**Background**

Builders of coating and handling cells buy a robot arm and fit it into their own machines. Many of their workpieces are too large for a common arm, such as vehicle bodies, tanks and steel frames. They need a floor-mounted six-axis long-reach industrial arm for a spray gun or light gripper. The control cabinet is separate and already exists.

We are a machine shop with a jobbing foundry nearby. We have no gear-flank grinder, and two fitters with one hoist assemble each arm.

**Goals**

- Reach 3241 mm from the base axis to the wrist centre.
- Carry 20 kg, with its centre up to 120 mm ahead of the tool face and 80 mm off its axis.
- Turn at 75°/s or more on the first three axes, and at 200°/s or more on the wrist axes.
- Turn at least 140° each way at the base, and bend at least 100° each way at the wrist.
- Return to a taught point within ±0.3 mm.
- Hold the load when the power fails.
- Let a customer's fitter replace any motor on site.
- Give the buyer somewhere to fix his own hoses along the forearm.

**Constraints**

- 200 arms a year.
- Manufacturing cost of €18,000 without the cabinet.
- Mass of 465 kg.
- Supply of 400 V, three-phase, 9 kW.
- Floor fixing: four M20 bolts on a 420 mm square. The base, with its connectors but without plugs, stays within 700 × 800 mm.
- Tool face to ISO 9409-1-40-4-M6.
- Moved by forklift, with tines 100 mm wide and 40 mm thick.
- Indoors, 5 to 40 °C, with dust and water-based coating mist. Explosive atmospheres are excluded.

The designer's answer:

**What full stretch costs**

1. **The shoulder sets the scale.** With the arm level and the load 3.31 m from J2, I estimate the moment from link masses and levers: 9.81 × (20×3.31 + 8×3.05 + 26×2.25 + 59×1.4 + 87×0.75) = 2910 N m. The load itself is under a quarter of that, so mass far out matters most. The upper arm counts 87 of its 118 kg here, because the J2 reducer's half lies on the axis.

2. **No balancer.** On a 200 mm crank, a balancer would have to push 2910 / 0.2 = 15 kN, and it needs pivots on two castings. A 141:1 reducer brings the moment down to 21 N m, which a 28.6 N m motor holds. Leaving the balancer out also serves the cost aim.

3. **Wrist motors behind the elbow.** Three motors of 4.6 kg at the wrist would add 13.8 × 9.81 × 1.6 = 217 N m at J2, nearly all of its margin. They stand behind the gear case instead, and two of them drive through concentric shafts.

4. **One upper arm, held on one side.** A fork of two such beams would be about 750 wide. The single beam bows out to 373, past the gear case that folds down beside it. The reducers' own main bearings carry it.

**Six axes, need against supply**

| Axis | Holding need, N m | Rated / peak, N m | Motor × ratio, N m | Speed |
|---|---|---|---|---|
| J1 | – | 1960 / 4900 | 28.6 × 137.3 = 3930 | 100°/s |
| J2 | 2910 | 3130 / 7840 | 28.6 × 141 = 4030 | 85°/s |
| J3 | 720 | 1060 / 2690 | 11 × 121 = 1330 | 100°/s |
| J4 | 65 | 76 / 216 | 2.4 × 95.7 = 230 | 240°/s |
| J5 | 65 | 76 / 216 | 2.4 × 83.8 = 201 | 240°/s |
| J6 | 16 | 39 / 98 | 2.4 × 72.2 = 173 | 335°/s |

5. **J1 accelerates rather than holds.** At full stretch it turns about 870 kg m², rotor included. Its peak torque gives 4900 / 870 = 5.6 rad/s², so it reaches 100°/s in 0.3 s.

6. **Reducers.** J1 to J3 have cycloidal reducers with main bearings. J4 to J6 have strain-wave gears, which are light and have little backlash. A crossed-roller bearing of 80 × 165 × 22 carries the forearm.

7. **Joints and structure.** Eighteen M12 screws on a 200 circle hold the arm to J2: 18 × 65 kN × 0.15 × 0.1 m = 17.6 kN m of friction against a peak of 7.84. The elbow's box web sees about 40 MPa for each kN m at the forearm's root, or 88 MPa at J3's peak, which puts 2.2 kN m there. That is an estimate still to be tested, and above the 60 MPa or so that sand-cast A356-T6 bears in fatigue: the web must be thickened or J3's torque limited.

**Iron up to the elbow, aluminium beyond**

8. **Base, turret and upper arm are ductile iron.** An aluminium upper arm would need about 2.3 times the 7 mm wall for the same stiffness. It would save about a tenth of the weight, in dearer metal.

9. **Elbow, forearm and wrist are A356-T6**, because their weight acts at 1.4 to 3 m. The front forearm tube, 74 outside and 58 inside, sees about 320 N m / 24,800 mm³ = 13 MPa, so stiffness and casting walls set its size.

**Turning a tool 1.6 m from its motor**

10. **Shafts in two lengths.** The J6 shaft runs at 2800 rpm. In one 1450 mm span, an 18 mm bar would whirl near 1000 rpm. Its longer half, 738 between bearings, whirls near 3950.

11. **Splined couplings join the halves.** The front shafts enter them unseen at assembly. They also slide as the forearm warms: 1350 mm × 11×10⁻⁶ × 40 K = 0.6 mm.

12. **Bevel gears turn the corner at the wrist.** Shims behind them set the mesh. J4, J5 and J6 are coupled through the shafts, and the controller compensates.

**Cables through a base that turns 320°**

13. **J1 is hollow.** Cables outside, at a radius of 200, would sweep 1.1 m through coating mist. So the J1 motor stands beside the axis and drives through a 103/27 gear pair, and the harness rises through a 68 bore. A slack loop on a tray in the base takes the twist.

14. **The harness continues inside the upper arm** to the four elbow motors, gripped on both sides of J1, J2 and J3. No cable enters the forearm. Four pads on top of it take the buyer's hose clips.

**Making 200 a year**

- *Large pieces:* sand castings with drafted walls, machined mainly at their joints. Dies would not repay at this volume.
- *Covers, J6 housing and pinion holder:* 6061 aluminium, milled from plate or turned. The J4 hub is 7075.
- *Spur gears:* 16MnCr5, hobbed and case hardened. A grinding house finishes the flanks, since we cannot.
- *Long shafts:* 42CrMo4 bar or tube, turned only at the ends. The splined ones leave room for the hob to run out.
- *Cable tube, trunnion, cartridge:* turned C45.
- *Plates and brackets:* laser-cut steel, bent where needed.
- *Bought:* six motors in three sizes, six reducers, bevel gears, bearings, seals, connectors, encoder cells and screws.

**Assembly with one hoist**

1. Set the base on trestles anchored to the floor, and bolt it to them through its four floor holes, because the arm's overhang can tip a loose base forward. Add the J1 reducer, stop block and wheel, then the turret and J1 motor.
2. Fit the J2 reducer, motor and stop posts, then hoist on the upper arm.
3. Build the elbow, rear forearm and rear shafts on a bench, then hoist them on.
4. Build the wrist and front forearm on a bench, and slide their splines into the couplings.
5. Draw in the harness and close its clamps in the base. Screw the tray under the slack loop, then close the other clamps from the turret upward.
6. Fill the grease rooms, set each axis by its zero marks and run in.

*Service:* every motor stands uncovered on four screws; the arm is propped first. The encoder cells come out through a hatch at the rear of the base. Each grease room has fill and drain plugs.

**Check against the brief**

- *Reach:* met. 220 + 1400 + √(1613.5² + 160²) = 3241 mm.
- *Load:* holding torque is met by calculation on J3 to J6. On J2 it isn't shown, since estimated masses, without the buyer's hoses, leave only about 7 %. The links must be weighed before release. Bearings and castings under moving load are to be tested, once the elbow's web is thickened or J3's torque limited.
- *Speed:* to be tested. The drives are specified for 85°/s or more and 240°/s or more. At those speeds J1 and J2 ask about 2290 and 2000 rpm of motors rated near 1500, and J4, J5 and J6 ask about 3830, 3350 and 4030 rpm of motors rated near 3000. Even the brief's 75°/s asks 1720 and 1760 rpm of J1 and J2, and its 200°/s asks 3190 rpm of J4, so their torque curves must be checked or the ratios lowered.
- *Travel:* met, ±160° at the base and ±115° at the wrist, against 140° and 100°.
- *Repeatability:* to be tested. Encoders sit only on the motors, so wind-up in the gears is not measured.
- *Holding without power:* met. J2's brake holds 35 × 141 = 4940 N m against 2910, J3's 16 × 121 = 1940 against 720, and every motor has a brake.
- *Motor replacement and hose fixing:* met. The largest pinion, 78, passes its 80 bore; each pad has two M5 threads.
- *Mass:* missed. The links are estimated at 116 + 199 + 118 + 59 + 26 + 8 = 526 kg, 61 kg over. I keep the iron for stiffness and cost. Of the first three links' 433 kg, some 250 is cast iron, the rest reducers, motors and small parts; aluminium would take only about a tenth off it, 25 kg. Before release the buyer must accept 526 kg, or these castings must be redrawn 61 kg lighter, about a quarter, and their strength and stiffness worked out again. The model still has the heavier castings.
- *Supply:* 400 V met; 9 kW to be tested. J2 lifting at full speed takes 2910 × 1.48 = 4.3 kW. J1 at peak torque adds 4900 × 1.75 = 8.6 kW, so the controller must limit the two together.
- *Floor:* met. M20 holes on 420; the base is about 601 × 686 over its connector levers, within 700 × 800.
- *Tool face:* met, with four M6 on 40, a 50 spigot, a 25 recess and a 6 pin hole.
- *Forklift:* the tines fit, in tunnels 107 × 72; lifting the whole arm is to be tested.
- *Environment:* to be tested. Joints have O-rings, lip seals or sealant, but I claim no protection class.
- *Cost:* not costed; quotes must be summed against €18,000 before release. Sand castings, shared motor sizes and no balancer serve it.

**Trade-offs I accept, and one that stays open**

- J4 and J6 have no hard stops.
- Stop posts and the J1 stop block bend in a crash and are then renewed. The elbow post's boss then reaches an estimated 135 MPa of the alloy's 165. S235 may exceed its nominal yield, so the post's steel must be ordered below 235 × 165 / 135 = 287 MPa.
- At the ends of J5's travel, the head clears the cast neck by only 2.5 mm. Casting tolerance can use that up, so it stays open: the neck must be machined there, and J5 given a stop, which it lacks.

design.py (build123d, millimetres) builds the pieces and their assembly, and ends with product, the parts list, where each made piece names the folder of its shop programs. Its other words: bodies: what moves as one, the first standing still; joins: how the copies of a body hold; joints: a tree, each at 0 in the pose drawn; couples: gears, screws, belts and cables; cables: drawn only; order: each copy with the way it comes from, and how far; show: about six seconds of the product at work; stands: false if it is held, hung or bolted down; mounted: what a wall, door or bench holds; yearly: how many are made in a year; spec: the ratings, loads, sizes and flows of such a product; drives: what moves each axis; tools: tool points with their payload; tolerances: datums, sizes and fits that matter, by piece. Part 1 of 5:

FILE: design.py
"""Six-axis long-reach arm: 3241 mm reach, 20 kg payload."""

import math
from functools import cache
from typing import NamedTuple

from build123d import *


# ---------------------------------------------------------------- axes
SHOULDER_X, SHOULDER_Z = 220, 563
ARM_LENGTH, ELBOW_OFFSET, FOREARM_LENGTH, FLANGE_X = 1400, 160, 1613.5, 168.8
J2_POSE, J3_POSE = 27, -8  # from the upper arm upright and the forearm square to it
J2_RANGE, J3_RANGE = (-130, 70), (-80, 175)
PAYLOAD = 20  # kg
J1_RANGE, J4_RANGE, J5_RANGE, J6_RANGE = 160, 180, 115, 360  # each way

# ---------------------------------------------------------------- fits and standards
SLIP, WIDE_SLIP = 0.03, 0.06  # off a spigot's or a shaft's diameter: up to 100, and above
CLOSE = 0.01  # off the pilots that centre the J4 gear
FLOAT, END_PLAY = 0.02, 1.5  # over a floating bearing's outer ring (G6), and behind it
TIGHT = 0.01  # interference of a bearing's rings (k5, M6) and of a key in its seat (P9)
SEAL_PRESS, SEAL_LAND = 0.2, 0.15  # a lip seal's rubber rim is so much over its bore; the ground land under its lip is so much under its size (h11)
LEAD = 0.5  # lead-in chamfer
EDGE_BREAK, MOUTH_BREAK = 0.5, 0.3  # on the cut edges and the mouths of holes that a hand meets
RING_LEAD, RING_LEAD_ANGLE = 1.2, 30  # of a bore that an O-ring slides into
BACKLASH = 0.1  # of a module
SHIM = 0.5  # DIN 988, behind each bevel gear; it is picked from 0.1 to 1 to set the mesh
PRESSURE_ANGLE = 20
PITCH = {4: 0.7, 5: 0.8, 6: 1, 8: 1.25, 10: 1.5, 12: 1.75, 16: 2}
TAP_DRILL = {4: 3.3, 5: 4.2, 6: 5, 8: 6.8, 10: 8.5, 12: 10.2, 16: 14}
CLEARANCE = {4: 4.5, 5: 5.5, 6: 6.6, 8: 9, 10: 11, 12: 13.5, 16: 17.5}
COUNTERBORE = {4: 8, 5: 10, 6: 11, 8: 15, 10: 18, 12: 20, 16: 26}
HEAD = {4: (7, 3), 5: (8.5, 4), 6: (10, 5), 8: (13, 6), 10: (16, 8), 12: (18, 10), 16: (24, 14)}  # ISO 4762: head, key
DRILL_POINT, JOBBER_POINT = 140, 118
LEAN = 0.02  # of a cast face, from the parting
PORT, PORT_PITCH, PORT_PLUG = 10, 1, 8  # DIN 906 grease plugs
CORD, GROOVE_WIDTH, GROOVE_DEPTH, SMALL_CORD = 3, 4, 2.4, 1.5  # O-rings
JOINT_PIN, FOREARM_PIN, PIN_LENGTH = 10, 6, 24  # diamond dowels clock the joints, and leave the centring to the spigots
DIAMOND_PRESS, DIAMOND_SLIP, DIAMOND_LAND = 0.02, 0.08, 0.15  # on such a dowel's shank (r6); off its free end; the width of its two lands, as a share of its diameter
GAUGE_PIN, WITNESS, INDEX_DEPTH = 8, (3, 1), 1  # zero marks: holes for a gauge pin, drilled dots and index lines


class Bearing(NamedTuple):
    name: str
    bore: float
    outside: float
    width: float
    inner_land: float


B6900, B6901 = Bearing("6900", 10, 22, 6, 13.8), Bearing("6901", 12, 24, 6, 15.8)
B6801, B6906 = Bearing("6801", 12, 21, 5, 14.9), Bearing("6906", 30, 47, 9, 36)
B6812, B6816 = Bearing("6812", 60, 78, 10, 66), Bearing("6816", 80, 100, 10, 87)


class Key(NamedTuple):
    """A DIN 6885 parallel key on a shaft, sunk into it by seat."""
    shaft: float
    width: float
    height: float
    seat: float
    length: float

    @property
    def floor(self):
        return self.shaft / 2 - self.seat

    @property
    def roof(self):
        return self.floor + self.height + 0.2


KEY_10, KEY_12, KEY_30 = Key(10, 3, 3, 1.8, 10), Key(12, 4, 4, 2.5, 12), Key(30, 6, 4, 2.5, 14)


class Motor(NamedTuple):
    """A square AC servo motor. Its flange face is z = 0, the shaft points to +Z and the sockets to +X."""
    side: float
    length: float
    flange: float
    spigot: float
    pcd: float
    screw: int
    reach: float  # of the shaft
    key: Key
    end_screw: int
    rotor: float
    socket_z: float
    socket_y: float
    socket: float  # thread of the power socket


LARGE = Motor(180, 288, 18, 114.3, 200, 12, 79, Key(35, 10, 8, 5, 45), 12, 100, -254, 28, 23)
MEDIUM = Motor(142, 328, 14, 130, 165, 10, 50, Key(24, 8, 7, 4, 32), 8, 76, -245, 20, 23)  # IEC 60072 flange FF165
SMALL = Motor(100, 208, 10, 95, 115, 8, 36, Key(19, 6, 6, 3.5, 22), 6, 52, -164, 21, 17)  # FF115
SPIGOT_HEIGHT, SHAFT_SHOULDER, SOCKET_HEIGHT, ENCODER_SOCKET = 3, 7, 10, 15
SPIGOT_RECESS = SPIGOT_HEIGHT + GROOVE_DEPTH  # a motor's O-ring lies on the floor of its seat
CAP_HOLES = (30, 10, 2)  # the two sunk holes in a large motor's end cap: pitch, diameter, depth
PLUG_REACH, PLUG_HEIGHT = 52, 20


class Gear(NamedTuple):
    """Spur teeth from z0 to z1, with a tooth on +X."""
    module: float
    teeth: int
    z0: float
    z1: float

    @property
    def pitch(self):
        return self.module * self.teeth / 2

    @property
    def tip(self):
        return self.pitch + self.module


class Sleeve(NamedTuple):
    """A coupling, keyed behind and splined in front. Before the teeth it has a plain bore, for the shaft's pilot and its O-ring."""
    key: Key
    spline: Gear
    r: float
    nose: float  # the radius that bears on a bearing's inner ring
    start: float
    keyed: float  # up to here
    bore: float
    pilot: float  # length
    play: float  # off its diameter

    @property
    def end(self):
        return self.spline.z1 + SPLINE_RUN_OUT + self.pilot

    @property
    def plain(self):
        """The plain bore begins here, after the funnel that leads into the teeth."""
        return self.spline.z1 + FUNNEL

    @property
    def ring(self):
        """The O-ring's bore and cord."""
        return self.bore - 2.5, SMALL_CORD

    @property
    def ring_z(self):
        return self.end - 5


class Mitre(NamedTuple):
    """A straight bevel gear of a 1 : 1 pair. The apex is its origin, and it lies from front to back along +Z."""
    module: float
    teeth: int
    face: float
    front: float
    back: float
    hub: float


# ---------------------------------------------------------------- sketches and holes
ALONG_X, ALONG_Y, OVER = Rot(0, 90, 0), Rot(-90, 0, 0), Rot(180, 0, 0)  # each turns a round piece's Z: to +X, +Y, -Z
SIDE = Plane.XZ  # sketches in (x, z); its normal is -Y
SIDES = (-1, 1)


def polar(r, angle):
    return r * math.cos(math.radians(angle)), r * math.sin(math.radians(angle))


def side_at(y):
    return SIDE.offset(-y)


def outline(points, plane=Plane.XY):
    """A closed outline; a third figure rounds that corner."""
    with BuildSketch(plane) as sketch:
        Polygon(*[p[:2] for p in points], align=None)
        for p in points:
            if len(p) > 2:
                fillet(sketch.vertices().sort_by_distance((*p[:2], 0))[0], p[2])
    return Sketch([f if f.normal_at().dot(plane.z_dir) > 0 else -f for f in sketch.sketch.faces()])


def chamfered(points):
    """The corners of a turned profile (r, z); a third figure chamfers that corner."""
    corners = []
    for before, p, after in zip(points[-1:] + points[:-1], points, points[1:] + points[:1]):
        for q in (before, after) if len(p) > 2 else ():
            share = p[2] / math.dist(p[:2], q[:2])
            corners.append((p[0] + (q[0] - p[0]) * share, p[1] + (q[1] - p[1]) * share))
        if len(p) == 2:
            corners.append(p)
    return corners


def turn(points, mode=Mode.ADD, at=Location(), rounded=False):
    """Revolves a profile (r, z) about the Z of at. Marked corners are chamfered, or rounded on a casting."""
    plane = Plane(at)
    section = Plane(plane.origin, x_dir=plane.x_dir, z_dir=-plane.y_dir)
    revolve(outline(points if rounded else chamfered(points), section), Axis(plane.origin, plane.z_dir), mode=mode)


def band(r0, r1, z0, z1):
    return [(r0, z0), (r1, z0), (r1, z1), (r0, z1)]


def shaft(d):
    """The radius of a spigot or shaft that slips into a bore of d."""
    return (d - (SLIP if d <= 100 else WIDE_SLIP)) / 2


def journal(d):
    """The radius of a shaft that a bearing of bore d is pressed on."""
    return (d + TIGHT) / 2


def land(seal):
    """The radius that a lip seal runs on: plunge ground, without lead."""
    return (seal[0] - SEAL_LAND) / 2


def housing(bearing):
    """The radius of a seat that the bearing's outer ring is pressed into."""
    return (bearing.outside - TIGHT) / 2


def floating(bearing):
    """The radius of a seat that the bearing's outer ring slides in."""
    return (bearing.outside + FLOAT) / 2


def recess(d, mouth, floor, lead=LEAD, angle=45):
    """The profile of a bore from its chamfered mouth to a flat floor."""
    deep = math.copysign(lead / math.tan(math.radians(angle)), floor - mouth)
    return [(0, mouth), (d / 2 + lead, mouth), (d / 2, mouth + deep), (d / 2, floor), (0, floor)]


def groove(bore, face, way):
    """The profile of a face groove for the O-ring of that bore; way points into the metal."""
    r = (bore + CORD) / 2
    return band(r - GROOVE_WIDTH / 2, r + GROOVE_WIDTH / 2, face, face + way * GROOVE_DEPTH)


def spigot_groove(d, middle, cord=CORD):
    """The profile of the groove for an O-ring on a spigot."""
    depth, width = GROOVE_DEPTH * cord / CORD, GROOVE_WIDTH * cord / CORD
    return band(d / 2 - depth, d / 2 + 1, middle - width / 2, middle + width / 2)


def teardrop(r0, r1, x1, plane):
    """Two circles, at the origin and at x1, and their tangents."""
    angle = math.degrees(math.acos((r0 - r1) / x1))
    (ax, ay), (bx, by) = polar(r0, angle), polar(r1, angle)
    with BuildSketch(plane) as sketch:
        with BuildLine():
            ThreePointArc((ax, ay), (-r0, 0), (ax, -ay))
            Line((ax, -ay), (x1 + bx, -by))
            ThreePointArc((x1 + bx, -by), (x1 + r1, 0), (x1 + bx, by))
            Line((x1 + bx, by), (ax, ay))
        make_face()
    return sketch.sketch


def rectangle(x0, x1, y0, y1, r):
    return [(x0, y0, r), (x1, y0, r), (x1, y1, r), (x0, y1, r)]


def drafted(low, high, reach=150):
    """Trims the casting that is being built to two faces across Y, which lean in from the parting at z = 0."""
    lean = LEAN * reach
    extrude(outline([(low, 0), (low + lean, -reach), (high - lean, -reach), (high, 0), (high - lean, reach), (low + lean, reach)], Plane.YZ), reach, both=True, mode=Mode.INTERSECT)


def flat_faces(part, way, spot):
    """Those that look that way, and lie level with that spot."""
    return part.faces().filter_by(GeomType.PLANE).filter_by(lambda face: face.normal_at().dot(way) > 0.9999 and abs((face.center() - Vector(spot)).dot(way)) < 0.01)


def rim(part, way, spot):
    """The outer edges of these faces."""
    return ShapeList(edge for face in flat_faces(part, way, spot) for edge in face.outer_wire().edges())


def mirrored(half):
    """An outline from its half on +Y."""
    return half + [(p[0], -p[1], *p[2:]) for p in reversed(half)]


class Holes(NamedTuple):
    """Like holes. Each place is a mouth, with its Z pointing out of the metal."""
    places: list
    d: float  # as drilled or reamed
    depth: float
    through: bool
    thread: float = 0
    pitch: float = 0
    threaded: float = 0  # depth of the thread
    sink: float = 0  # counterbore
    sunk: float = 0
    reamed: bool = False
    point: float = DRILL_POINT
    broken: float = 0  # chamfer of the mouth

    @property
    def mouth(self):
        return self.sink or self.thread or self.d


def tapped(places, m, depth, through=False):
    return Holes(places, TAP_DRILL[m], depth if through else depth + 3 * PITCH[m], through, m, PITCH[m], depth)


def clear(places, m, depth, sunk=0, sink=0):
    return Holes(places, CLEARANCE[m], depth, True, sink=sink or COUNTERBORE[m] * bool(sunk), sunk=sunk)


def dowelled(places, d, depth, through=False):
    return Holes(places, d, depth, through, reamed=True)


def ports(places, depth):
    return Holes(places, PORT - PORT_PITCH, depth, True, PORT, PORT_PITCH, min(depth, 16))


def dots(places):
    return Holes(places, *WITNESS, False)


def deburred(holes):
    return holes._replace(broken=MOUTH_BREAK)


def facing(way, *points):
    """Places at these points, on a face that looks that way."""
    return [Location(Plane(p, z_dir=way)) for p in points]


def circle(pcd, angles, z, up=True, at=Location()):
    """Places on a bolt circle: so many at even steps from half a step, or at the angles listed."""
    if isinstance(angles, int):
        angles = [360 * (k + 0.5) / angles for k in range(angles)]
    return [at * Pos(*polar(pcd / 2, a), z) * (Location() if up else OVER) for a in angles]


def hole_profile(h):
    r, wide, proud = h.d / 2, h.mouth / 2, 1.5
    mouth = [(0, proud), (wide + h.broken + proud, proud), (wide, -h.broken)] if h.broken else [(0, proud), (wide, proud)]
    if h.thread and h.threaded >= h.depth:
        return [*mouth, (wide, -h.depth), (0, -h.depth)]
    step = h.sunk or h.threaded
    point = 0 if h.through else r / math.tan(math.radians(h.point / 2))
    return [*mouth, *[(wide, -step), (r, -step)] * bool(step), (r, -h.depth), (0, -h.depth - point)]


def drill(table):
    """Cuts a table of holes into the piece that is being built."""
    for h in table.values():
        with BuildPart(mode=Mode.PRIVATE) as cutter:
            turn(hole_profile(h))
        with Locations(*h.places):
            add(cutter.part, mode=Mode.SUBTRACT)


def index_line(start, end, up):
    """A vee groove, engraved in a face that looks that way."""
    run = Vector(end) - Vector(start)
    extrude(outline([(-2 * INDEX_DEPTH, INDEX_DEPTH), (0, -INDEX_DEPTH), (2 * INDEX_DEPTH, INDEX_DEPTH)], Plane(start, x_dir=up.cross(run), z_dir=run)), run.length, mode=Mode.SUBTRACT)


def keyway(key, z0, z1):
    """Broached through a hub, on +X."""
    extrude(outline([(0, -key.width / 2), (key.roof, -key.width / 2), (key.roof, key.width / 2), (0, key.width / 2)], Plane.XY.offset(z0)), z1 - z0, mode=Mode.SUBTRACT)


def key_outline(key, z, play=0.0):
    with BuildSketch(Plane.YZ.offset(key.floor)) as sketch:
        with Locations((0, z)):
            SlotOverall(key.length - play, key.width - play, rotation=90)
    return sketch.sketch


def keyseat(key, z):
    """Milled into a shaft, on +X."""
    extrude(key_outline(key, z), key.height, mode=Mode.SUBTRACT)


def flank(module, teeth):
    """Points (radius, half the tooth's angle) up an involute flank: root, foot, pitch line, beyond the tip."""
    r, pressure = module * teeth / 2, math.radians(PRESSURE_ANGLE)
    base, root = r * math.cos(pressure), r - 1.25 * module

    def half(radius):
        roll = math.acos(min(base / radius, 1))
        return math.degrees((math.pi - BACKLASH) * module / 2 / (2 * r) + math.tan(pressure) - pressure - math.tan(roll) + roll)

    foot = max(base, root + 0.3 * module)
    return [(root, half(foot) + math.degrees(0.22 * module / root)), *[(radius, half(radius)) for radius in (foot, r, r + 1.05 * module)]]


def cut_teeth(gear):
    step = 360 / gear.teeth
    rising = [polar(r, a) for r, a in flank(gear.module, gear.teeth)]
    falling = [polar(r, step - a) for r, a in flank(gear.module, gear.teeth)]
    with BuildSketch(Plane.XY.offset(gear.z0), mode=Mode.PRIVATE) as gap:
        with BuildLine():
            ThreePointArc(*rising[1:])
            Polyline(rising[1], rising[0], falling[0], falling[1])
            ThreePointArc(*falling[1:])
            Polyline(rising[-1], polar(gear.tip + gear.module, step / 2), falling[-1])
        make_face()
    cutter = extrude(gap.sketch, gear.z1 - gear.z0, dir=(0, 0, 1), mode=Mode.PRIVATE)
    with PolarLocations(0, gear.teeth):
        add(cutter, mode=Mode.SUBTRACT)


def spline_bore(spline):
    """The broached outline of a sleeve that slides on these teeth."""
    m, slope = spline.module, math.tan(math.radians(PRESSURE_ANGLE))
    side = [(spline.pitch + up * m, (math.pi / 4 + BACKLASH / 2 - up * slope) * m) for up in (-1.2, 1.25)]
    space = [Vector(r, -half) for r, half in side] + [Vector(r, half) for r, half in side[::-1]]
    return [tuple(corner.rotate(Axis.Z, 360 * k / spline.teeth))[:2] for k in range(spline.teeth) for corner in space]


def meshing(wheel, pinion, toward, turned=0):
    """How far a pinion is turned to mesh, if it lies toward that angle from a wheel that is turned so far."""
    return toward + 180 - 180 / pinion.teeth + (toward - turned) * wheel.teeth / pinion.teeth


# ---------------------------------------------------------------- base: origin on the floor under J1
BASE_HALF, FOOT_THICK, PLATE_THICK, FOOT_PITCH, FOOT_HOLE = 300, 35, 38, 420, 22
FOOT_CORNER, FOOT_PAD, FOOT_PAD_R, FOOT_RELIEF = 212, (190, 176), 42, (150, 3)
FOOT_OUTLINE = mirrored([(262, 98, 25), (BASE_HALF, 135, 25), (BASE_HALF, FOOT_CORNER, 30), (FOOT_CORNER, BASE_HALF, 30), (-FOOT_CORNER, BASE_HALF, 30), (-BASE_HALF, FOOT_CORNER, 30)])
RING_R, BASE_TOP, CONE_R, BASE_OPENING = 195, 180, 245, 222
FORK_TOP, FORK_TUNNEL = 138, rectangle(178, 285, 52, 124, 9)
FORK_SOLE, FORK_ROOF = ((164, BASE_HALF), (210, 150)), ((90, 297), (135, 150))  # corners of a fork pocket: outer, inner
BOX_REAR, BOX_FRONT, BOX_HALF, BOX_BOTTOM, BOX_TOP, BOX_WALL = -346, -250, 150, 10, 175, 12
DUCT_HALF, DUCT_ROOF, DUCT_TOP, STOP_SEAT = 95, 114, 142, 145
DUCT_PLAN = mirrored([(BOX_FRONT + 100, DUCT_HALF), (BOX_FRONT + 28, DUCT_HALF, 20), (BOX_FRONT - 10, DUCT_HALF + 38)])  # it flares into the box
BASE_ROOM_HALF, BASE_ROOF = 166, 146
FORK_RELIEF, FORK_FLOOR = mirrored([(180, 152, 14), (280, 138, 14)]), 40  # under a fork tunnel, as (y, x); it narrows with the pocket's slanted ends
PANEL_THICK = 4
PANEL_SCREWS = [(y, z) for y in (-141, 0, 141) for z in (17, 168)] + [(y, 92.5) for y in (-141, 141)]
CONNECTOR_Y, CONNECTOR_Z = 55, 92.5
CONNECTOR_FLANGE, CONNECTOR_CUTOUT, CONNECTOR_PITCH = (43, 113), (35, 82), (32, 103)  # size 16B bulkhead housing
CELL_D, CELL_LENGTH, CELL_X, TIE_X = 26, 50, 12, (22, 48)  # ER26500
CELL_SHEET, CELL_TONGUE, CELL_FOOT, CELL_SCREW_Y = 2, 66, 30, (15, 24)
CELL_Z, HATCH, HATCH_OPENING, HATCH_PITCH = 109, (56, 94), (42, 66), (36, 80)  # the cells are changed through a hatch in the connector plate
HARNESS_Z, HARNESS_SHEET, HARNESS_STEM, HARNESS_LENGTH, HARNESS_FOOT, HARNESS_HEAD = 27, 4, 56, 150, 40, (132, 30)  # the bracket that grips the harness in the base
HARNESS_SCREWS, HARNESS_CLAMP_Y = [(-18, 28), (18, 28)], 33
TRAY_Z, TRAY_SHEET, TRAY_LEDGE = 8, 2, (173, 260, 20)  # the tray under the harness's slack loop, and its two milled ledges: y, length, width
TRAY_OUTLINE = mirrored([(215, 80, 10), (120, 179, 6), (-120, 179, 6), (-215, 80, 10)])
TRAY_SCREWS = [(a * 90, b * TRAY_LEDGE[0]) for a in SIDES for b in SIDES]
EARTH_AT, EARTH_BOSS = (-288, 110, 72), 24
STOP_HALF, STOP_TOP, STOP_BUFFER_AT = 16, 280, (-248, 238)  # the upright bends at about 50 kN, before its screws or the reducer give, and is renewed after a crash
STOP_FOOT_HALF, STOP_FOOT_TOP, STOP_ROOT = 52, 175, 5
STOP_OUTLINE = [(-250, STOP_SEAT), (-203, STOP_SEAT), (-203, 200, 12), (-212, 215, 12), (-212, STOP_TOP, 4), (-280, STOP_TOP, 8), (-280, 200, 8), (-250, STOP_FOOT_TOP, 12)]
STOP_X, STOP_SCREW_Y, STOP_PIN = -227, 34, (16, 32)
LASH_BLOCK, LASH_AT, LASH_SEAT, LASH_EYE, LASH_PITCH = (54, 50, 46), (-309, -78), BOX_TOP + 2, 14, 36
BUFFER_D, BUFFER_HEIGHT, BUFFER_SEAT = 44, 40, 4


class Post(NamedTuple):
    """A stop post stands on its collar, with its thick shank deep in the casting. Its ring takes a slow hit; in a crash its neck bends above the collar, and it is renewed."""
    d: float  # of the shank
    shank: float
    neck: float
    collar: float
    ring: float
    ring_z: tuple
    sunk: float  # its screw's head
    screw: float  # length

    @property
    def height(self):
        return self.ring_z[1] + POST_LIP


SHOULDER_POST, ELBOW_POST = Post(36, 60, 30, 44, 50, (8, 40), 16, 110), Post(30, 44, 24, 38, 44, (4, 36), 15, 80)  # they bend at about 70 and 27 kN
POST_LIP, POST_SCREW = 2, 8

# ---------------------------------------------------------------- J1: heights above the floor
J1_RATIO = 36
J1_SPIGOT, J1_BOTTOM, J1_CASE_TOP, J1_FACE, J1_DRUM = 320, 162, 250, 262, 296
J1_CASE_PCD, J1_CASE_SCREWS, J1_NOTCH_Z = 365, 16, 212
J1_PILOT, J1_RING, J1_OUT_PCD, J1_OUT_SCREWS, J1_OUT_SUNK = 222, 228, 260, 9, 23
J1_ACCESS = 28  # holes in the floor of the base's seat, which the output's screws go up through
J1_GAUGE_AT, J1_DRAIN = polar(157, 135), (112.5, 196)  # the drain's angle and height
J1_WHEEL, J1_PINION = Gear(2, 103, 272, 292), Gear(2, 27, 97, 119)
J1_WHEEL_PCD, J1_WHEEL_SCREWS = 124, 8
J1_MOTOR_ANGLE, J1_MOTOR_Z = 250, 390
J1_MOTOR_AT = polar(J1_WHEEL.pitch + J1_PINION.pitch, J1_MOTOR_ANGLE)
J1_OUT_ANGLES = [J1_MOTOR_ANGLE + 360 * (k + 0.5) / J1_OUT_SCREWS for k in range(J1_OUT_SCREWS)]  # the pinion stands in a gap
TUBE_BORE, TUBE_PILOT, TUBE_PCD, TUBE_FLANGE, TUBE_RING, TUBE_TOP = 68, 102, 130, 10, 108, 324
TUBE_BEARINGS = (240, J1_WHEEL.z1 - B6816.width)
GROMMET_D, GROMMET_Z = 70, 282
CIRCLIP_GROOVE, CIRCLIP_THICK = 76.5, 2.5  # DIN 471
GEAR_ROOM_R, GEAR_ROOM_TOP, PINION_ROOM_R = 109, 299, (32, 44)
J1_SEAL = (B6816.bore, 100, 10)
J1_SEAL_Z = GEAR_ROOM_TOP + 2

# ---------------------------------------------------------------- turret and J2: Y across the robot
TURRET_R, TURRET_FLOOR, TURRET_RIM, TURRET_ROOF = 208, 290, 326, 322
BOLT_RING = (146, 302)  # the floor is raised over the output's screws: radius, height
PEDESTAL_R, MOTOR_PLATE = 60, 20
CUP_Y, CUP_R, CUP_BORE, CUP_FLOOR = (-68, 98), (167, 171), 154, 18
COLUMN_X, COLUMN_WALL = (54, 178), 14
GUSSET_Y, GUSSET = (68, 96), [(-105, TURRET_FLOOR - 4), (60, TURRET_FLOOR - 4), (60, 400), (54, 400), (36, 362, 40), (-103, 304)]  # it carries the column's back to the rear screws
DOG_HALF, DOG_OUTLINE = 20, [(176, 268), (188, 254, 4), (200, 254, 3), (200, 220, 5), (262, 220, 8), (262, 262, 10), (205, 290), (176, 290)]
J2_STOP_R, J2_POST_R, J2_STOP_ANGLES = 188, 194, (-54.5, 174.5)  # the arm's lug, and the posts that it meets
LUG_Y, LUG_R, LUG_HALF, LUG_STEP = 12, 234, 11, (212, 34)  # the posts' lugs on the cup: inner face, radius and half angle of their corners; under the post's seat they step in: radius, y
MARK_LUG = (184, 7, 62)  # the zero mark on the cup: radius, half angle, inner face
CUP_STEP = (160, 10)  # inside the cup's rim: radius, depth
J2_RATIO = 141
J2_MOTOR_Y, J2_WALL, J2_BACK, J2_SEAT, J2_FLANGE, J2_FACE, J2_BARREL = 14, 44, 48, 80, 24, 173, (135, 150)
J2_SPIGOT, J2_CASE, J2_DRUM, J2_CASE_PCD, J2_CASE_SCREWS = 284, 325, 250, 304, 16
J2_OUT_PCD, J2_OUT_SCREWS, J2_RING = 200, 18, 170  # the O-ring lies inside the screws
J2_PORT_ANGLE, J2_PORT_Y, J2_PORT_R = 135, 54, 192
GUIDE_AT, GUIDE_SHEET, GUIDE_WIDTH, GUIDE_LENGTH, GUIDE_FOOT = (108, 354), 4, 68, 140, 46  # the J2 cable bracket
GUIDE_SCREWS, GUIDE_CLAMP = [(-18, 32), (18, 32)], 124
CLAMP_BORE, CLAMP_HEIGHT, CLAMP_PITCH, CLAMP_SHEET = 34, 17, 52, 2
TURRET_EARTH_AT = (190, CUP_Y[1], 368)
BUSH_LENGTH, BUSH_SQUEEZE, BUNDLE_D = 24, 0.6, 27  # the rubber bushes in the clamps, and the bundle of eight cables for the elbow
POWER_D, ENCODER_D, CELL_LEAD_D, EARTH_D = (11, 11, 10, 8, 8, 8), 6, 1.5, 5  # cables
BASE_LAY, BASE_RADII = ((330, 210, 90, 150, 30, 270), (270, 30, 210, 90, 330, 150)), (10.6, 9)  # where the six power and the six encoder cables lie in their bushes
BUNDLE_AT = (0, 15)  # in the cable tube
LAY = [((-12, -19), (-23, -8)), ((7, -13), (19, -7)), ((0, 0), polar(8.3, 0)), *[(polar(9.2, a), polar(8.3, a + 51)) for a in (51, 154, 257)]]  # power and encoder cable of each axis

# ---------------------------------------------------------------- upper arm: X from J2 to J3
ARM_ROWS = [  # x, half width, inner face, outer face
    (0, 144, 150, 226), (100, 133, 166, 278), (200, 120, 186, 316), (300, 109, 199, 339), (400, 100, 212, 354),
    (500, 93, 223, 363), (600, 88, 230, 369), (700, 85, 234, 373), (800, 83, 236, 374), (900, 82, 235, 372),
    (1000, 82, 233, 366), (1100, 84, 228, 355), (1200, 87, 214, 338), (1300, 93, 190, 315), (1400, 100, 172, 280)]
ARM_WALL, ARM_DRAFT, ARM_CORNERS, ARM_OUTSIDE = 7, 1.5, (14, 26), 373
ROOT_R, ROOT_Y, ROOT_POCKET, ROOT_FLOOR = 154, (122, 230), 252, J2_FACE + 22
ROOT_RELIEF = (139, J2_FACE - 12)  # round the reducer's case: radius, floor
TIP_R, TIP_Y, TIP_POCKET, TIP_FLOOR = 108, (162, 284), 184, 202
CLAMP_RIBS, CLAMP_RIB_WIDTH = [(56, ROOT_FLOOR, 226, (-35, 55)), (ARM_LENGTH - 30, TIP_FLOOR, 235, (-35, 35))], 18  # in the two pockets: x, foot, top, ends
ARM_EARTH_Z = 45  # on the first of them
ARM_LUG, ARM_LUG_Y = 36, 124
ARM_LUG_ROOT = (46, 56, 200)  # it flares into the arm: length, width, y
ARM_CROSS_RIB = [(156, 150), (168, 220, 8), (212, 220, 8), (228, 150)]  # inside the arm, it carries the lug to the side walls
ARM_RIB_R, ARM_RIB_Y, ARM_RIB_ANGLE = (138, 166), 146, 40
J2_SCALE, J4_SCALE, SCALE_SHEET, SCALE_TICKS, TICK_PITCH, TICK = (30, 30), (20, 26), 1, 5, 4, (0.15, 0.3)

# ---------------------------------------------------------------- elbow and J3: X along the forearm, from above J3
J3_RATIO = 121
J3_MOTOR_Y, J3_DISC_Y, J3_WALL, J3_BACK, J3_SEAT, J3_FLANGE, J3_FACE, J3_BARREL = 30, 72, 86, 90, 132, 18, 182, (96, 158)
J3_SPIGOT, J3_CASE, J3_DRUM, J3_CASE_PCD, J3_CASE_SCREWS = 208, 244, 182, 226, 12
J3_OUT_PCD, J3_OUT_SCREWS, J3_RING = 138, 14, 110  # the O-ring lies inside the screws
DISC_R, J3_PAD, J3_ROOM_R = 125, 146, 50
J3_STOP_R, J3_STOP_ANGLE, POST_BOSS_R = 152, 42.5, (46, 34)  # the post's boss grows out of the disc's rim
J3_GAUGE_AT, GAUGE_LUG, GAUGE_LUG_Y = (24, -156), [(-10, -118), (12, -152, 10), (12, -181, 6), (36, -181, 6), (38, -150, 10), (62, -100)], 100  # the lug under the disc, from J3
COVER_X, CASE_X, CASE_HALF, CASE_Z, CASE_WALL, CASE_BULGE = 88, (104, 198), 120, (-90, 133), 14, 1.5  # the walls bulge at the parting
CASE_SHAPE = [(-CASE_HALF, CASE_Z[0], 24), (32, CASE_Z[0], 24), (CASE_HALF, -2, 24), (CASE_HALF, CASE_Z[1], 24), (-CASE_HALF, CASE_Z[1], 24)]


def case_side(z):
    return CASE_HALF + CASE_BULGE - LEAN * abs(z)


CASE_OUTLINE = [(math.copysign(case_side(z), y) if abs(y) == CASE_HALF else y, z, r) for y, z, r in CASE_SHAPE] + [(-case_side(0), 0)]
COVER_SCREWS = [(-113, -47), (-113, 5), (-113, 52), (-92, 126), (0, 126), (92, 126), (113, 52), (100, -12), (50, -62), (0, -83), (-62, -83)]
COVER_DOWELS, COVER_RELIEF, COVER_BORE = [(-28, -83), (113, 18)], (24, 9), 80
CASE_PADS, CASE_PAD = [(140, -76), (140, 76)], (34, 5)  # on top of the gear case: places; side and height
CASE_SIDE_HOLES, RIB_HOLE_X = [(143, 79), (115, -5)], 212
WEB_Y, NECK_END = (76, CASE_HALF + 2), 268
# The web that carries the gear case on the J3 disc flares into the case's floor, and runs out flush with its front and side: 40 MPa for each kN m at the forearm's root. Seen from the front, and from the side:
WEB_FRONT = [CASE_OUTLINE[0], (4, CASE_Z[0], 40), (30, -116, 24), (WEB_Y[0], -118, 14), (WEB_Y[0], -260), (WEB_Y[1], -260), (WEB_Y[1], 0), *CASE_OUTLINE[3:]]
WEB_SIDE = [(CASE_X[0], 140), (CASE_X[1], 140), (CASE_X[1], -108, 60), (164, -186, 80), (64, -250), (0, -ELBOW_OFFSET), (0, -38), (CASE_X[0], -21, 10)]
WEB_PLAN = [(-10, J3_MOTOR_Y + 2), (84, J3_MOTOR_Y + 2, 40), (CASE_X[0] - 1, 22), (CASE_X[0] - 1, 0), (-10, 0)]  # what it leaves free for the J3 motor's flange
COVER_GAP, COVER_FILLET = 6, 5  # behind the gear case the web's top follows the cover's slanted edge
PAD_RAMP, PAD_RAMP_Z = [(60, 52), (100, 52, 8), (130, WEB_Y[0] + 1), (60, WEB_Y[0] + 1)], (-202, -100)  # from the J3 motor's pad down to the web
WEB_ROOM, WEB_ROOM_X = [(10, -60), (48, -100, 12), (102, -100, 16), (102, 20)], (136, 178)  # the gear room runs on into the web's root, and makes a box of it
WEB_POCKET, WEB_POCKET_DEPTH = [(137, -178, 5), (174, -135, 5), (135, -135, 5)], 20
NECK = [(0, 190), (94, 190), (94, 212, 5), (86, 220, 6), (86, 236, 6), (93, 243, 5), (93, NECK_END), (0, NECK_END)]
MARK_RIB, ELBOW_CLAMP_AT = (16, 97), (150, 10)

# ---------------------------------------------------------------- wrist drives in the gear case
J4_RATIO = J5_RATIO = J6_RATIO = 50
J4_WHEEL, J5_WHEEL, J6_WHEEL = Gear(2, 67, 151, 164), Gear(2, 62, 137, 148), Gear(2, 39, 106, 118)
J4_PINION, J5_PINION, J6_PINION = (Gear(2, teeth, wheel.z0 - 1 - COVER_X, wheel.z1 + 1 - COVER_X) for teeth, wheel in ((35, J4_WHEEL), (37, J5_WHEEL), (27, J6_WHEEL)))
J4_MOTOR_ANGLE, J5_MOTOR_ANGLE, J6_MOTOR_ANGLE = 141, 219, 292  # about the forearm, from straight down toward +Y
PINION_HUB, PINION_END = 34, {J4_PINION: J4_PINION.z1, J5_PINION: J5_PINION.z1, J6_PINION: SMALL.reach + 1}
J4_SEAT, J4_FLANGE, J4_CASE, J4_SPIGOT, J4_CASE_PCD, J4_CASE_SCREWS = 186, 10, 142, 120, 132, 12
J4_HOLLOW, J4_WHEEL_PCD, J4_WHEEL_SCREWS, J4_WHEEL_PILOT = 36, 62, 6, 74
MAIN = Bearing("RU124", 80, 165, 22, 123)
MAIN_X, MAIN_PCD, MAIN_SCREWS, MAIN_SCREW, MAIN_SUNK = NECK_END - MAIN.width, (97, 148), 16, 6, 6.5  # its maker drills both rings to this pattern
HUB_SEAL, HUB_LAND = (32, 47, 7), (280, 300)  # the J5 tube is ground up to the end of this land

# ---------------------------------------------------------------- forearm
HUB_D, HUB_FACE, HUB_PCD, HUB_SCREWS, HUB_PILOT, HUB_FLAT = 168, 297, 146, 10, 116, 82.8
ROOT_FLANGE, COLLAR_X, COLLAR_R, COLLAR_PCD, COLLAR_SCREWS, COLLAR_PILOT = 311, (832, 868, 880), 55, 92, 10, 66
REAR_R, FRONT_R, FOREARM_WALL, ROOT_FILLET, FRONT_FILLET = (57, 52, 47), 37, 7, 5, 4
HOLDER_X = (-174, -164)  # from the wrist centre
FRONT_END = FOREARM_LENGTH + HOLDER_X[0]
FRONT_FLANGE = FRONT_END - 9
HOSE_PAD, HOSE_PAD_HOLES = (22, 50), 30
REAR_PADS, FRONT_PADS = [(449, 59), (728, 54)], [(1001, 44), (1303, 44)]
REAR_TUBE_D, FRONT_TUBE_D, TUBE_SHAFT_BORE, INNER_SHAFT, INNER_SHOULDER = 32, 35, 21, 18, 15  # the inner shaft whirls at 3950 rpm and runs at 2800
INNER_SEAL, INNER_LAND = (INNER_SHOULDER, 22, 4), 6  # between the two shafts, at each grease room. The lands of all four shafts are induction hardened
REAR_TUBE_X, MID_BEARING_X, SLEEVE_GAP, SLEEVE_GRIP = 124, 835, 62, 30
SLEEVE_X = MID_BEARING_X + B6906.width
REAR_TUBE_END = SLEEVE_X + SLEEVE_GRIP
FRONT_TUBE_X, SHAFT_JOINT = REAR_TUBE_END + SLEEVE_GAP, REAR_TUBE_END + 20
# The front shafts end in splines, which find their sleeves unseen, the tube first, and slide as the forearm warms. The tube's ground pilot carries it, so that its teeth take only torque.
# Teeth and bores are hardened and packed with MoS2 grease, which an O-ring keeps in at the front, and retaining compound on the keyed seat behind
TUBE_SPLINE, INNER_SPLINE = Gear(0.8, 39, FRONT_TUBE_X, FRONT_TUBE_X + 20), Gear(0.5, 20, SHAFT_JOINT + 4, SHAFT_JOINT + 18)
SPLINE_RUN_OUT, FUNNEL, BROACH_RELIEF = 10, 3, 3
J5_SLEEVE = Sleeve(KEY_30, TUBE_SPLINE, 21, 17.8, SLEEVE_X, REAR_TUBE_END, 34, 16, 0.05)
J6_NOSE_R = INNER_SHOULDER / 2  # J6 wheel and coupling bear on the inner rings with this nose; their keyways run out clear through it
J6_SLEEVE = Sleeve(KEY_12, INNER_SPLINE, 11, J6_NOSE_R, REAR_TUBE_END, SHAFT_JOINT, 12, 9, 0.2)  # the bearing beside it carries this shaft

# ---------------------------------------------------------------- wrist: origin at its centre
WRIST_NECK_R, BARREL_R, BARREL_Y, BARREL_ROOM, BODY_RING_R = 43.5, 51, (-44, 44), (38, 35), 63
HOLDER_BORE, HOLDER_NOSE, HOLDER_BEARINGS, HOLDER_RING_X, HOLDER_SEAL = 66, -50, (-109, -59), -154, (FRONT_TUBE_D, 50, 7)
TUBE_MITRE, J5_MITRE, J6_MITRE = Mitre(2, 30, 10, 24, 50, 44), Mitre(2, 30, 10, 24, 40, 30), Mitre(1.5, 18, 6, 10, 24, 20)
MITRE_SET_SCREW, MITRE_KEY = 43, 41
J5_CASE, J5_SPIGOT, J5_FLANGE, J5_BODY, J5_DRUM, J5_FACE, J5_CASE_PCD, J5_CASE_SCREWS = 118, 84, 10, 98, 88, -86, 108, 12
CHEEK_R, CHEEK_Y, CHEEK_BORE, CHEEK_PCD, CHEEK_SCREWS = 71, (-82, -54), 120, 131, 16
CAP_R, CAP_Y, CAP_PCD = 46, (-100, -91), 78
BRIDGE_X, BRIDGE_HALF, BRIDGE_Y = (55, 76, 85), 53, (-76, 68)
VEE_HALF = 9  # of the flat at the bridge's rear, whose corners clear the cast neck at the ends of J5's range
NOSE_R, NOSE_FACE, NOSE_ROOM = 54, 112, (36, 64)
CROSS_X = 78  # the second cross shaft
LEFT_Y, LEFT_R, LEFT_BOSS_R, LEFT_ROOM_R = (52, 65, 88, 101), (62, 45), (55, 32), (42, 26.5)
LEFT_FLOOR = LEFT_Y[0] + B6812.width
TRUNNION_R, TRUNNION_COLLAR = (B6812.bore - FLOAT) / 2, LEFT_FLOOR + END_PLAY  # the J5 reducer's bearing locates the head along the axis, and the 6812 floats on the trunnion (g6)
LEFT_SCREWS = [polar(54, a) for a in (100, 153, 207, 260)] + [(42, 47), (42, -47), (CROSS_X + 25, 27), (CROSS_X + 25, -27)]
LEFT_DOWELS = [(-54, 0), (74, 38)]
TRUNNION_PILOT, TRUNNION_PCD, TRUNNION_SCREWS = 34, 46, 6
TRUNNION_SEAL, SEAL_BOSS = (B6812.bore, 70, 4), (42, 32, BARREL_Y[1] + 2)  # the boss that holds it: radius, lip, face
NOSE_PORT_X, NOSE_PORT_ANGLE = 91, 60
CARTRIDGE_D, CARTRIDGE_FLANGE, CARTRIDGE_PCD, CARTRIDGE_ANGLES, CARTRIDGE_WALL = 32, 50, 41, (0, 120, 240), 6
CROSS_Y = (J6_MITRE.back, LEFT_FLOOR + 4)  # over a cross shaft's bearings
WAVE_D, WAVE_SHEET, WAVES, WAVE_FREE, WAVE_BITE = (18, 21.6), 0.4, 3, 2, 0.2  # their wave springs give 50 N; each is drawn so far into its bearing
SPUR, IDLER = Gear(1.5, 26, 72, 82), Gear(1.5, 26, 71, 83)
SHORT = 0.5  # a shaft ends so far inside its hub, so that the end washer clamps the hub
WASHER = {4: (13, 2), 5: (18, 3), 6: (26, 4)}  # hardened end washers, by their screw
HEAD_ROOM = (12, 2)  # in the cheek cover, over the cross shafts' end screws
J6_CASE, J6_SPIGOT, J6_FLANGE, J6_BODY, J6_DRUM, J6_FACE, J6_CASE_PCD, J6_CASE_SCREWS = 107, 67, 7, 82, 72, 148, 96, 12
J6_SEAL = (J6_DRUM, 85, 7)
J6_HOUSING_END, TOOL_DISC, TOOL_PCD, TOOL_SCREWS, TOOL_PILOT = 150.5, 151.5, 62, 16, 30
TOOL_SPIGOT, TOOL_RECESS, TOOL_CIRCLE, TOOL_PIN = (50, 10), (25, 7.5), 40, 6  # ISO 9409-1-40-4-M6

# ---------------------------------------------------------------- where the links stand
SHOULDER = Pos(SHOULDER_X, 0, SHOULDER_Z)
ARM = SHOULDER * Rot(0, -90 - J2_POSE, 0)
ELBOW = ARM * Pos(ARM_LENGTH, 0, 0) * Rot(0, 90 - J3_POSE, 0) * Pos(0, 0, ELBOW_OFFSET)
WRIST = ELBOW * Pos(FOREARM_LENGTH, 0, 0)
J2_AXIS, TIP_AXIS, J3_AXIS = SHOULDER * ALONG_Y, Pos(ARM_LENGTH, 0, 0) * ALONG_Y, Pos(0, 0, -ELBOW_OFFSET) * ALONG_Y  # in turret, arm, elbow
CROSS_AXIS, IDLER_AXIS = Pos(CROSS_X, 0, 0) * ALONG_Y, Pos(CROSS_X / 2, 0, 0) * ALONG_Y  # in the head
J1_MOTOR_SEAT = Pos(*J1_MOTOR_AT, J1_MOTOR_Z) * Rot(0, 180, 0)
J2_MOTOR_SEAT = J2_AXIS * Pos(0, 0, J2_MOTOR_Y) * Rot(0, 0, 90)
J3_MOTOR_SEAT = J3_AXIS * Pos(0, 0, J3_MOTOR_Y)
WRIST_MOTOR_SEATS = [ALONG_X * Pos(*polar(wheel.pitch + pinion.pitch, angle), COVER_X) for wheel, pinion, angle in (
    (J4_WHEEL, J4_PINION, J4_MOTOR_ANGLE), (J5_WHEEL, J5_PINION, J5_MOTOR_ANGLE), (J6_WHEEL, J6_PINION, J6_MOTOR_ANGLE))]
X, Y, Z, HERE = Vector(1, 0, 0), Vector(0, 1, 0), Vector(0, 0, 1), Location()


def on_shoulder(r, angle, y):
    """A point of the turret, by its radius and angle about J2."""
    x, z = polar(r, angle)
    return Vector(SHOULDER_X + x, y, SHOULDER_Z + z)


def motor_circle(motor, seat):
    return circle(motor.pcd, 4, 0, False, seat)


# ================================================================ castings
BASE_HOLES = {
    "case": tapped(circle(J1_CASE_PCD, J1_CASE_SCREWS, BASE_TOP), 12, 22),
    "floor": deburred(Holes(facing(Z, *[(a * FOOT_PITCH / 2, b * FOOT_PITCH / 2, FOOT_THICK) for a in SIDES for b in SIDES]), FOOT_HOLE, FOOT_THICK, True)),
    "jack": deburred(tapped(facing(Z, *[(a * 235, b * 238, FOOT_THICK) for a in SIDES for b in SIDES]), 12, FOOT_THICK, True)),
    "floor pin": deburred(dowelled(facing(Z, *[(246, b * FOOT_PITCH / 2, FOOT_THICK) for b in SIDES]), 16, FOOT_THICK, True)),
    "access": Holes(circle(J1_OUT_PCD, J1_OUT_ANGLES, J1_BOTTOM - 2), J1_ACCESS, J1_BOTTOM - 2 - BASE_ROOF, True),
    "stop": tapped(facing(Z, *[(STOP_X, s * STOP_SCREW_Y, STOP_SEAT) for s in SIDES]), 16, STOP_SEAT - DUCT_ROOF, True),
    "stop pin": dowelled(facing(Z, (STOP_X, 0, STOP_SEAT)), STOP_PIN[0], STOP_PIN[1] / 2)._replace(point=JOBBER_POINT),
    "lash": tapped(facing(Z, *[(LASH_AT[0] + s * LASH_PITCH / 2, LASH_AT[1], LASH_SEAT) for s in SIDES]), 6, BOX_WALL + 5, True),
    "panel": tapped(facing(-X, *[(BOX_REAR, y, z) for y, z in PANEL_SCREWS]), 5, 11),
    "fork top": deburred(tapped(facing(Z, *[(a * 27, -238, FORK_TOP) for a in SIDES]), 8, 16, True)),
    "side": deburred(tapped(facing(-Y, *[(x, -BASE_HALF, 22) for x in (-88, 0, 88)]), 8, 12)),
    "outer side": deburred(tapped(facing(-Y, *[(s * 122, -BASE_HALF, 22) for s in SIDES]), 5, 10)),
    "seat floor": tapped(circle(246, (45, 135), J1_BOTTOM - 2), 5, J1_BOTTOM - 2 - BASE_ROOF, True),  # two more fall in the access holes
    "tray": tapped(facing(-Z, *[(x, y, TRAY_Z) for x, y in TRAY_SCREWS]), 5, 11),
    "box side": deburred(tapped(facing(-Y, (-290, -BOX_HALF, 105), (-320, -BOX_HALF, 105), (-320, -BOX_HALF, 135)), 6, 8)),
    "earth": tapped(facing(-X, EARTH_AT), 6, 11)}

@cache
def base_skin():
    with BuildPart() as skin:
        extrude(outline(FOOT_OUTLINE), PLATE_THICK, taper=1.5)
        fillet(skin.edges().group_by(Axis.Z)[-1], 5)
        turn([(0, 20), (CONE_R + 8, 20), (RING_R + 2, FORK_TOP, 30), (RING_R, BASE_TOP), (0, BASE_TOP)], rounded=True)
        fillet(skin.edges().filter_by(GeomType.CIRCLE).filter_by(lambda e: abs(e.radius - CONE_R) < 3), 8)
        with BuildPart(mode=Mode.PRIVATE) as fork:
            loft([outline([(-outer[0], outer[1] + 0.5), (outer[0], outer[1] + 0.5), inner, (-inner[0], inner[1])], Plane.XY.offset(z)) for (outer, inner), z in ((FORK_SOLE, 0), (FORK_ROOF, FORK_TOP))], ruled=True)
            fillet(fork.edges().filter_by(lambda e: e.center().Z > FORK_TOP - 1 and e.center().Y > RING_R), 14)
        add(fork.part)
        add(fork.part, rotation=(0, 0, 180))
        with BuildPart(mode=Mode.PRIVATE) as box:
            extrude(outline([(BOX_REAR, BOX_BOTTOM), (BOX_FRONT, BOX_BOTTOM), (BOX_FRONT, DUCT_TOP + 6, 8), (BOX_FRONT - 25, BOX_TOP, 12), (BOX_REAR, BOX_TOP)], SIDE), BOX_HALF, both=True)
            fillet(box.edges().filter_by(lambda e: abs(e.center().Y) > 1 and e.center().X > BOX_REAR + 1 and e.center().Z > BOX_BOTTOM + 1), 6)
        add(box.part)
        with BuildPart(mode=Mode.PRIVATE) as duct:
            extrude(outline(DUCT_PLAN, Plane.XY.offset(BOX_BOTTOM)), DUCT_TOP - BOX_BOTTOM)
            fillet(duct.edges().group_by(Axis.Z)[-1].filter_by(lambda e: abs(e.center().Y) > 1), 10)
        add(duct.part)
        extrude(outline(rectangle(BOX_FRONT - 2, -RING_R + 15, -STOP_FOOT_HALF - 4, STOP_FOOT_HALF + 4, 4), Plane.XY.offset(DUCT_TOP - 5)), STOP_SEAT - DUCT_TOP + 5)
        with Locations((*LASH_AT, BOX_TOP)):
            Box(LASH_BLOCK[0] + 4, LASH_BLOCK[1] + 4, 2 * (LASH_SEAT - BOX_TOP))
        Box(2 * FOOT_RELIEF[0], 3 * BASE_HALF, 2 * FOOT_RELIEF[1], mode=Mode.SUBTRACT)
    return skin.part


@cache
def base_rooms():
    """The cable room under J1, the duct to the box and the fork tunnels."""
    with BuildPart() as rooms:
        turn([(0, -1), (CONE_R - 2, -1), (CONE_R - 9, PLATE_THICK), (181, BASE_ROOF, 12), (BASE_OPENING / 2, BASE_ROOF), (BASE_OPENING / 2, BASE_TOP + 1), (0, BASE_TOP + 1)], rounded=True)
        Box(4 * BASE_HALF, 2 * BASE_ROOM_HALF, 4 * BASE_TOP, mode=Mode.INTERSECT)
        extrude(outline(rectangle(BOX_WALL - DUCT_HALF, DUCT_HALF - BOX_WALL, BOX_BOTTOM + BOX_WALL + 2, DUCT_ROOF, 8), Plane.YZ.offset(BOX_FRONT - 30)), 150)
        top = BOX_TOP - BOX_WALL
        extrude(outline([(BOX_REAR - 1, BOX_BOTTOM + BOX_WALL + 2), (BOX_FRONT - BOX_WALL, BOX_BOTTOM + BOX_WALL + 2, 6), (BOX_FRONT - BOX_WALL, DUCT_TOP, 6), (BOX_FRONT - 31, top - 1, 6), (BOX_REAR - 1, top - 1)], SIDE), BOX_HALF - BOX_WALL - 3, both=True)
        turn([(0, 0), (EARTH_BOSS / 2, 0), (EARTH_BOSS / 2 + 2, -30), (0, -30)], Mode.SUBTRACT, BASE_HOLES["earth"].places[0])
        for s in SIDES:
            extrude(outline([(s * y, z, r) for y, z, r in FORK_TUNNEL], Plane.YZ), FOOT_CORNER, both=True)
            extrude(outline([(x, s * y, r) for y, x, r in FORK_RELIEF], Plane.XY.offset(-1)), FORK_FLOOR + 1)
    return rooms.part


def foot_pad(a, b):
    """The outline of the milled corner round a floor bolt."""
    far = BASE_HALF + 12
    return [(a * FOOT_PAD[0], b * FOOT_PAD[1], FOOT_PAD_R), (a * far, b * FOOT_PAD[1]), (a * far, b * far), (a * FOOT_PAD[0], b * far)]


def make_base():
    with BuildPart() as base:
        add(base_skin())
        add(base_rooms(), mode=Mode.SUBTRACT)
        turn(recess(J1_SPIGOT, BASE_TOP, J1_BOTTOM - 2), Mode.SUBTRACT)
        corners = [foot_pad(a, b) for a in SIDES for b in SIDES]
        for pad in corners:
            extrude(outline(pad, Plane.XY.offset(FOOT_THICK)), 12, mode=Mode.SUBTRACT)
        chamfer(rim(base, Z, Z * FOOT_THICK).filter_by(lambda e: e.center().length > BASE_HALF + FOOT_PAD_R), EDGE_BREAK)  # the pads' outer edges
        for pad in corners:  # the steps round them
            extrude(outline(pad, Plane.XY.offset(PLATE_THICK - EDGE_BREAK)), 2 * EDGE_BREAK, taper=-45, mode=Mode.SUBTRACT)
        for way, spot in ((-Z, (0, 0, 0)), (Z, Z * BASE_TOP), (Z, Z * LASH_SEAT), (-X, X * BOX_REAR)):
            chamfer(rim(base, way, spot), EDGE_BREAK)
        y, length, width = TRAY_LEDGE
        with BuildSketch():
            with Locations((0, -y), (0, y)):
                SlotCenterToCenter(length, width)
        extrude(amount=TRAY_Z, mode=Mode.SUBTRACT)
        drill(BASE_HOLES)
    return base.part


def post_holes(post, places, lug):
    """Under the shanks of stop posts, through a lug so thick."""
    return tapped([place * Pos(0, 0, -post.shank) for place in places], POST_SCREW, lug - post.shank, True)


def pin_hole(pcd, z, up=True, at=Location(), d=JOINT_PIN, angle=0, depth=PIN_LENGTH / 2 + 1, through=False):
    """For the dowel between two screws of a bolt circle; its X is radial."""
    return dowelled(circle(pcd, [0], z, up, at * Rot(0, 0, angle)), d, depth, through)


J2_POSTS = facing(Y, *[on_shoulder(J2_POST_R, a, CUP_Y[1]) for a in J2_STOP_ANGLES])
J2_PORT = on_shoulder(J2_PORT_R, J2_PORT_ANGLE, J2_PORT_Y)
J2_PORT_WAY = (J2_PORT - on_shoulder(0, 0, J2_PORT_Y)).normalized()
J2_INDEX = [on_shoulder(MARK_LUG[0] * math.cos(math.radians(MARK_LUG[1])), 90, y) for y in (MARK_LUG[2] - 2, CUP_Y[1] + 2)]
GUIDE = Pos(GUIDE_AT[0], CUP_Y[1], GUIDE_AT[1])
SHOULDER_FACED = SHOULDER_Z - 214  # the shoulder's face is machined from here upward
TURRET_HOLES = {
    "output": tapped(circle(J1_OUT_PCD, J1_OUT_ANGLES, J1_FACE, False), 16, 27),
    "J1 pin": pin_hole(J1_OUT_PCD, J1_FACE, False, angle=90),
    "gauge": deburred(dowelled(facing(Z, (*J1_GAUGE_AT, TURRET_FLOOR)), GAUGE_PIN, TURRET_FLOOR - J1_FACE - 3, True)),
    "J1 motor": tapped(motor_circle(LARGE, J1_MOTOR_SEAT), LARGE.screw, MOTOR_PLATE + 1, True),
    "J2 motor": tapped(motor_circle(LARGE, J2_MOTOR_SEAT), LARGE.screw, 20),
    "case": tapped(circle(J2_CASE_PCD, J2_CASE_SCREWS, J2_SEAT, at=J2_AXIS), 12, 24),
    "J2 pin": pin_hole(J2_CASE_PCD, J2_SEAT, at=J2_AXIS),
    "post seat": dowelled(J2_POSTS, SHOULDER_POST.d, SHOULDER_POST.shank)._replace(point=JOBBER_POINT),
    "post": post_holes(SHOULDER_POST, J2_POSTS, CUP_Y[1] - LUG_Y),
    "earth": tapped(facing(Y, TURRET_EARTH_AT), 6, 11),
    "guide": tapped(facing(Y, *[(GUIDE * Pos(x, 0, z)).position for x, z in GUIDE_SCREWS]), 8, 19, True),
    "J1 ports": ports(facing(Z, (*polar(84, 140), TURRET_ROOF - 6)) + facing(-X, (J1_MOTOR_AT[0] - PEDESTAL_R, J1_MOTOR_AT[1], 348)), 18),
    "J2 fill": ports(facing(J2_PORT_WAY, J2_PORT), J2_PORT_R - J2_SPIGOT / 2 + 4),
    "J2 drain": ports(facing(-Y, on_shoulder(112, 270, J2_MOTOR_Y)), J2_WALL - J2_MOTOR_Y + 1)}


def column_outline(inset=0):
    """The column that carries the shoulder cup; its front slopes at 45 degrees."""
    rear, front, foot = COLUMN_X[0] + inset, COLUMN_X[1] - inset * math.sqrt(2), TURRET_FLOOR - 7
    rise = (SHOULDER_X - front + SHOULDER_Z - foot) / 2
    floor = inset and BOLT_RING[1] - foot
    return [(rear, foot + floor), (front + floor, foot + floor), (front + rise, foot + rise), (rear, SHOULDER_Z)]


TURRET_HUB = [(GEAR_ROOM_R + 12, BOLT_RING[1], 3), (GEAR_ROOM_R + 11, TURRET_ROOF - 6, 10), (64, TURRET_ROOF - 6, 4), (60, TURRET_ROOF, 4), (0, TURRET_ROOF)]  # the roof of the J1 grease room
RIM_FLANK = [(TURRET_R - 27, TURRET_RIM, 6), (TURRET_R - 31, TURRET_FLOOR, 8)]  # inside the rim, which runs on through the column's pocket, solid with its front wall


def shoulder_lug(corners, inner):
    """On the cup, from its outer face inward; each corner is a radius and an angle about J2."""
    extrude(outline([(on_shoulder(r, a, 0).X, on_shoulder(r, a, 0).Z, *edge) for r, a, *edge in corners], side_at(CUP_Y[1])), CUP_Y[1] - inner)


@cache
def turret_skin():
    with BuildPart() as skin:
        turn([(0, J1_FACE), (J1_DRUM / 2 + 2, J1_FACE), (J1_DRUM / 2 + 6, J1_FACE + 3), (TURRET_R, J1_FACE + 3, 5), (TURRET_R - 0.5, TURRET_FLOOR, 6), (TURRET_R - 7, TURRET_FLOOR + 6, 4),
              (TURRET_R - 9, TURRET_RIM, 9), *RIM_FLANK, (BOLT_RING[0] + 2, TURRET_FLOOR, 4), (*BOLT_RING, 5), *TURRET_HUB], rounded=True)
        top = J1_MOTOR_Z - MOTOR_PLATE
        turn([(0, TURRET_FLOOR - 5), (PEDESTAL_R, TURRET_FLOOR - 5), (PEDESTAL_R, top - 10, 12), (PEDESTAL_R + 14, top + 1), (0, top + 1)], at=Pos(*J1_MOTOR_AT), rounded=True)
        half = LARGE.side / 2
        extrude(outline(rectangle(-half, half, -half, half, 14), Plane((*J1_MOTOR_AT, top))), MOTOR_PLATE)
        column = extrude(outline(column_outline(), side_at(CUP_Y[1])), CUP_Y[1] - CUP_Y[0] - 2, mode=Mode.PRIVATE)
        add(column)
        with BuildPart():
            (near, far), foot, head = GUSSET_Y, GUSSET[0][1], GUSSET[2][1]
            extrude(outline([(near, foot), (far, foot), (far - LEAN * (head - foot), head), (near + LEAN * (head - foot), head)], Plane.YZ), TURRET_R, both=True)
            extrude(outline(GUSSET, SIDE), TURRET_R, both=True, mode=Mode.INTERSECT)
        turn([(0, CUP_Y[0]), (CUP_R[0], CUP_Y[0], 4), (CUP_R[1], CUP_Y[1]), (0, CUP_Y[1])], at=J2_AXIS, rounded=True)
        extrude(outline(DOG_OUTLINE, SIDE), DOG_HALF, both=True)
        for a in J2_STOP_ANGLES:
            for r, inner in ((LUG_R, LUG_STEP[1]), (LUG_STEP[0], LUG_Y)):
                shoulder_lug(((160, a - 2 * LUG_HALF), (r, a - LUG_HALF, 16), (r, a + LUG_HALF, 16), (160, a + 2 * LUG_HALF)), inner)
        turn([(0, -30), (15, -30), (13, 0, 2), (0, 0)], at=facing(J2_PORT_WAY, J2_PORT)[0] * Rot(0, 0, 45), rounded=True)
        r, half, inner = MARK_LUG
        shoulder_lug(((160, 74), (r, 90 - half, 4), (r, 90 + half, 4), (160, 106)), inner)
    return skin.part
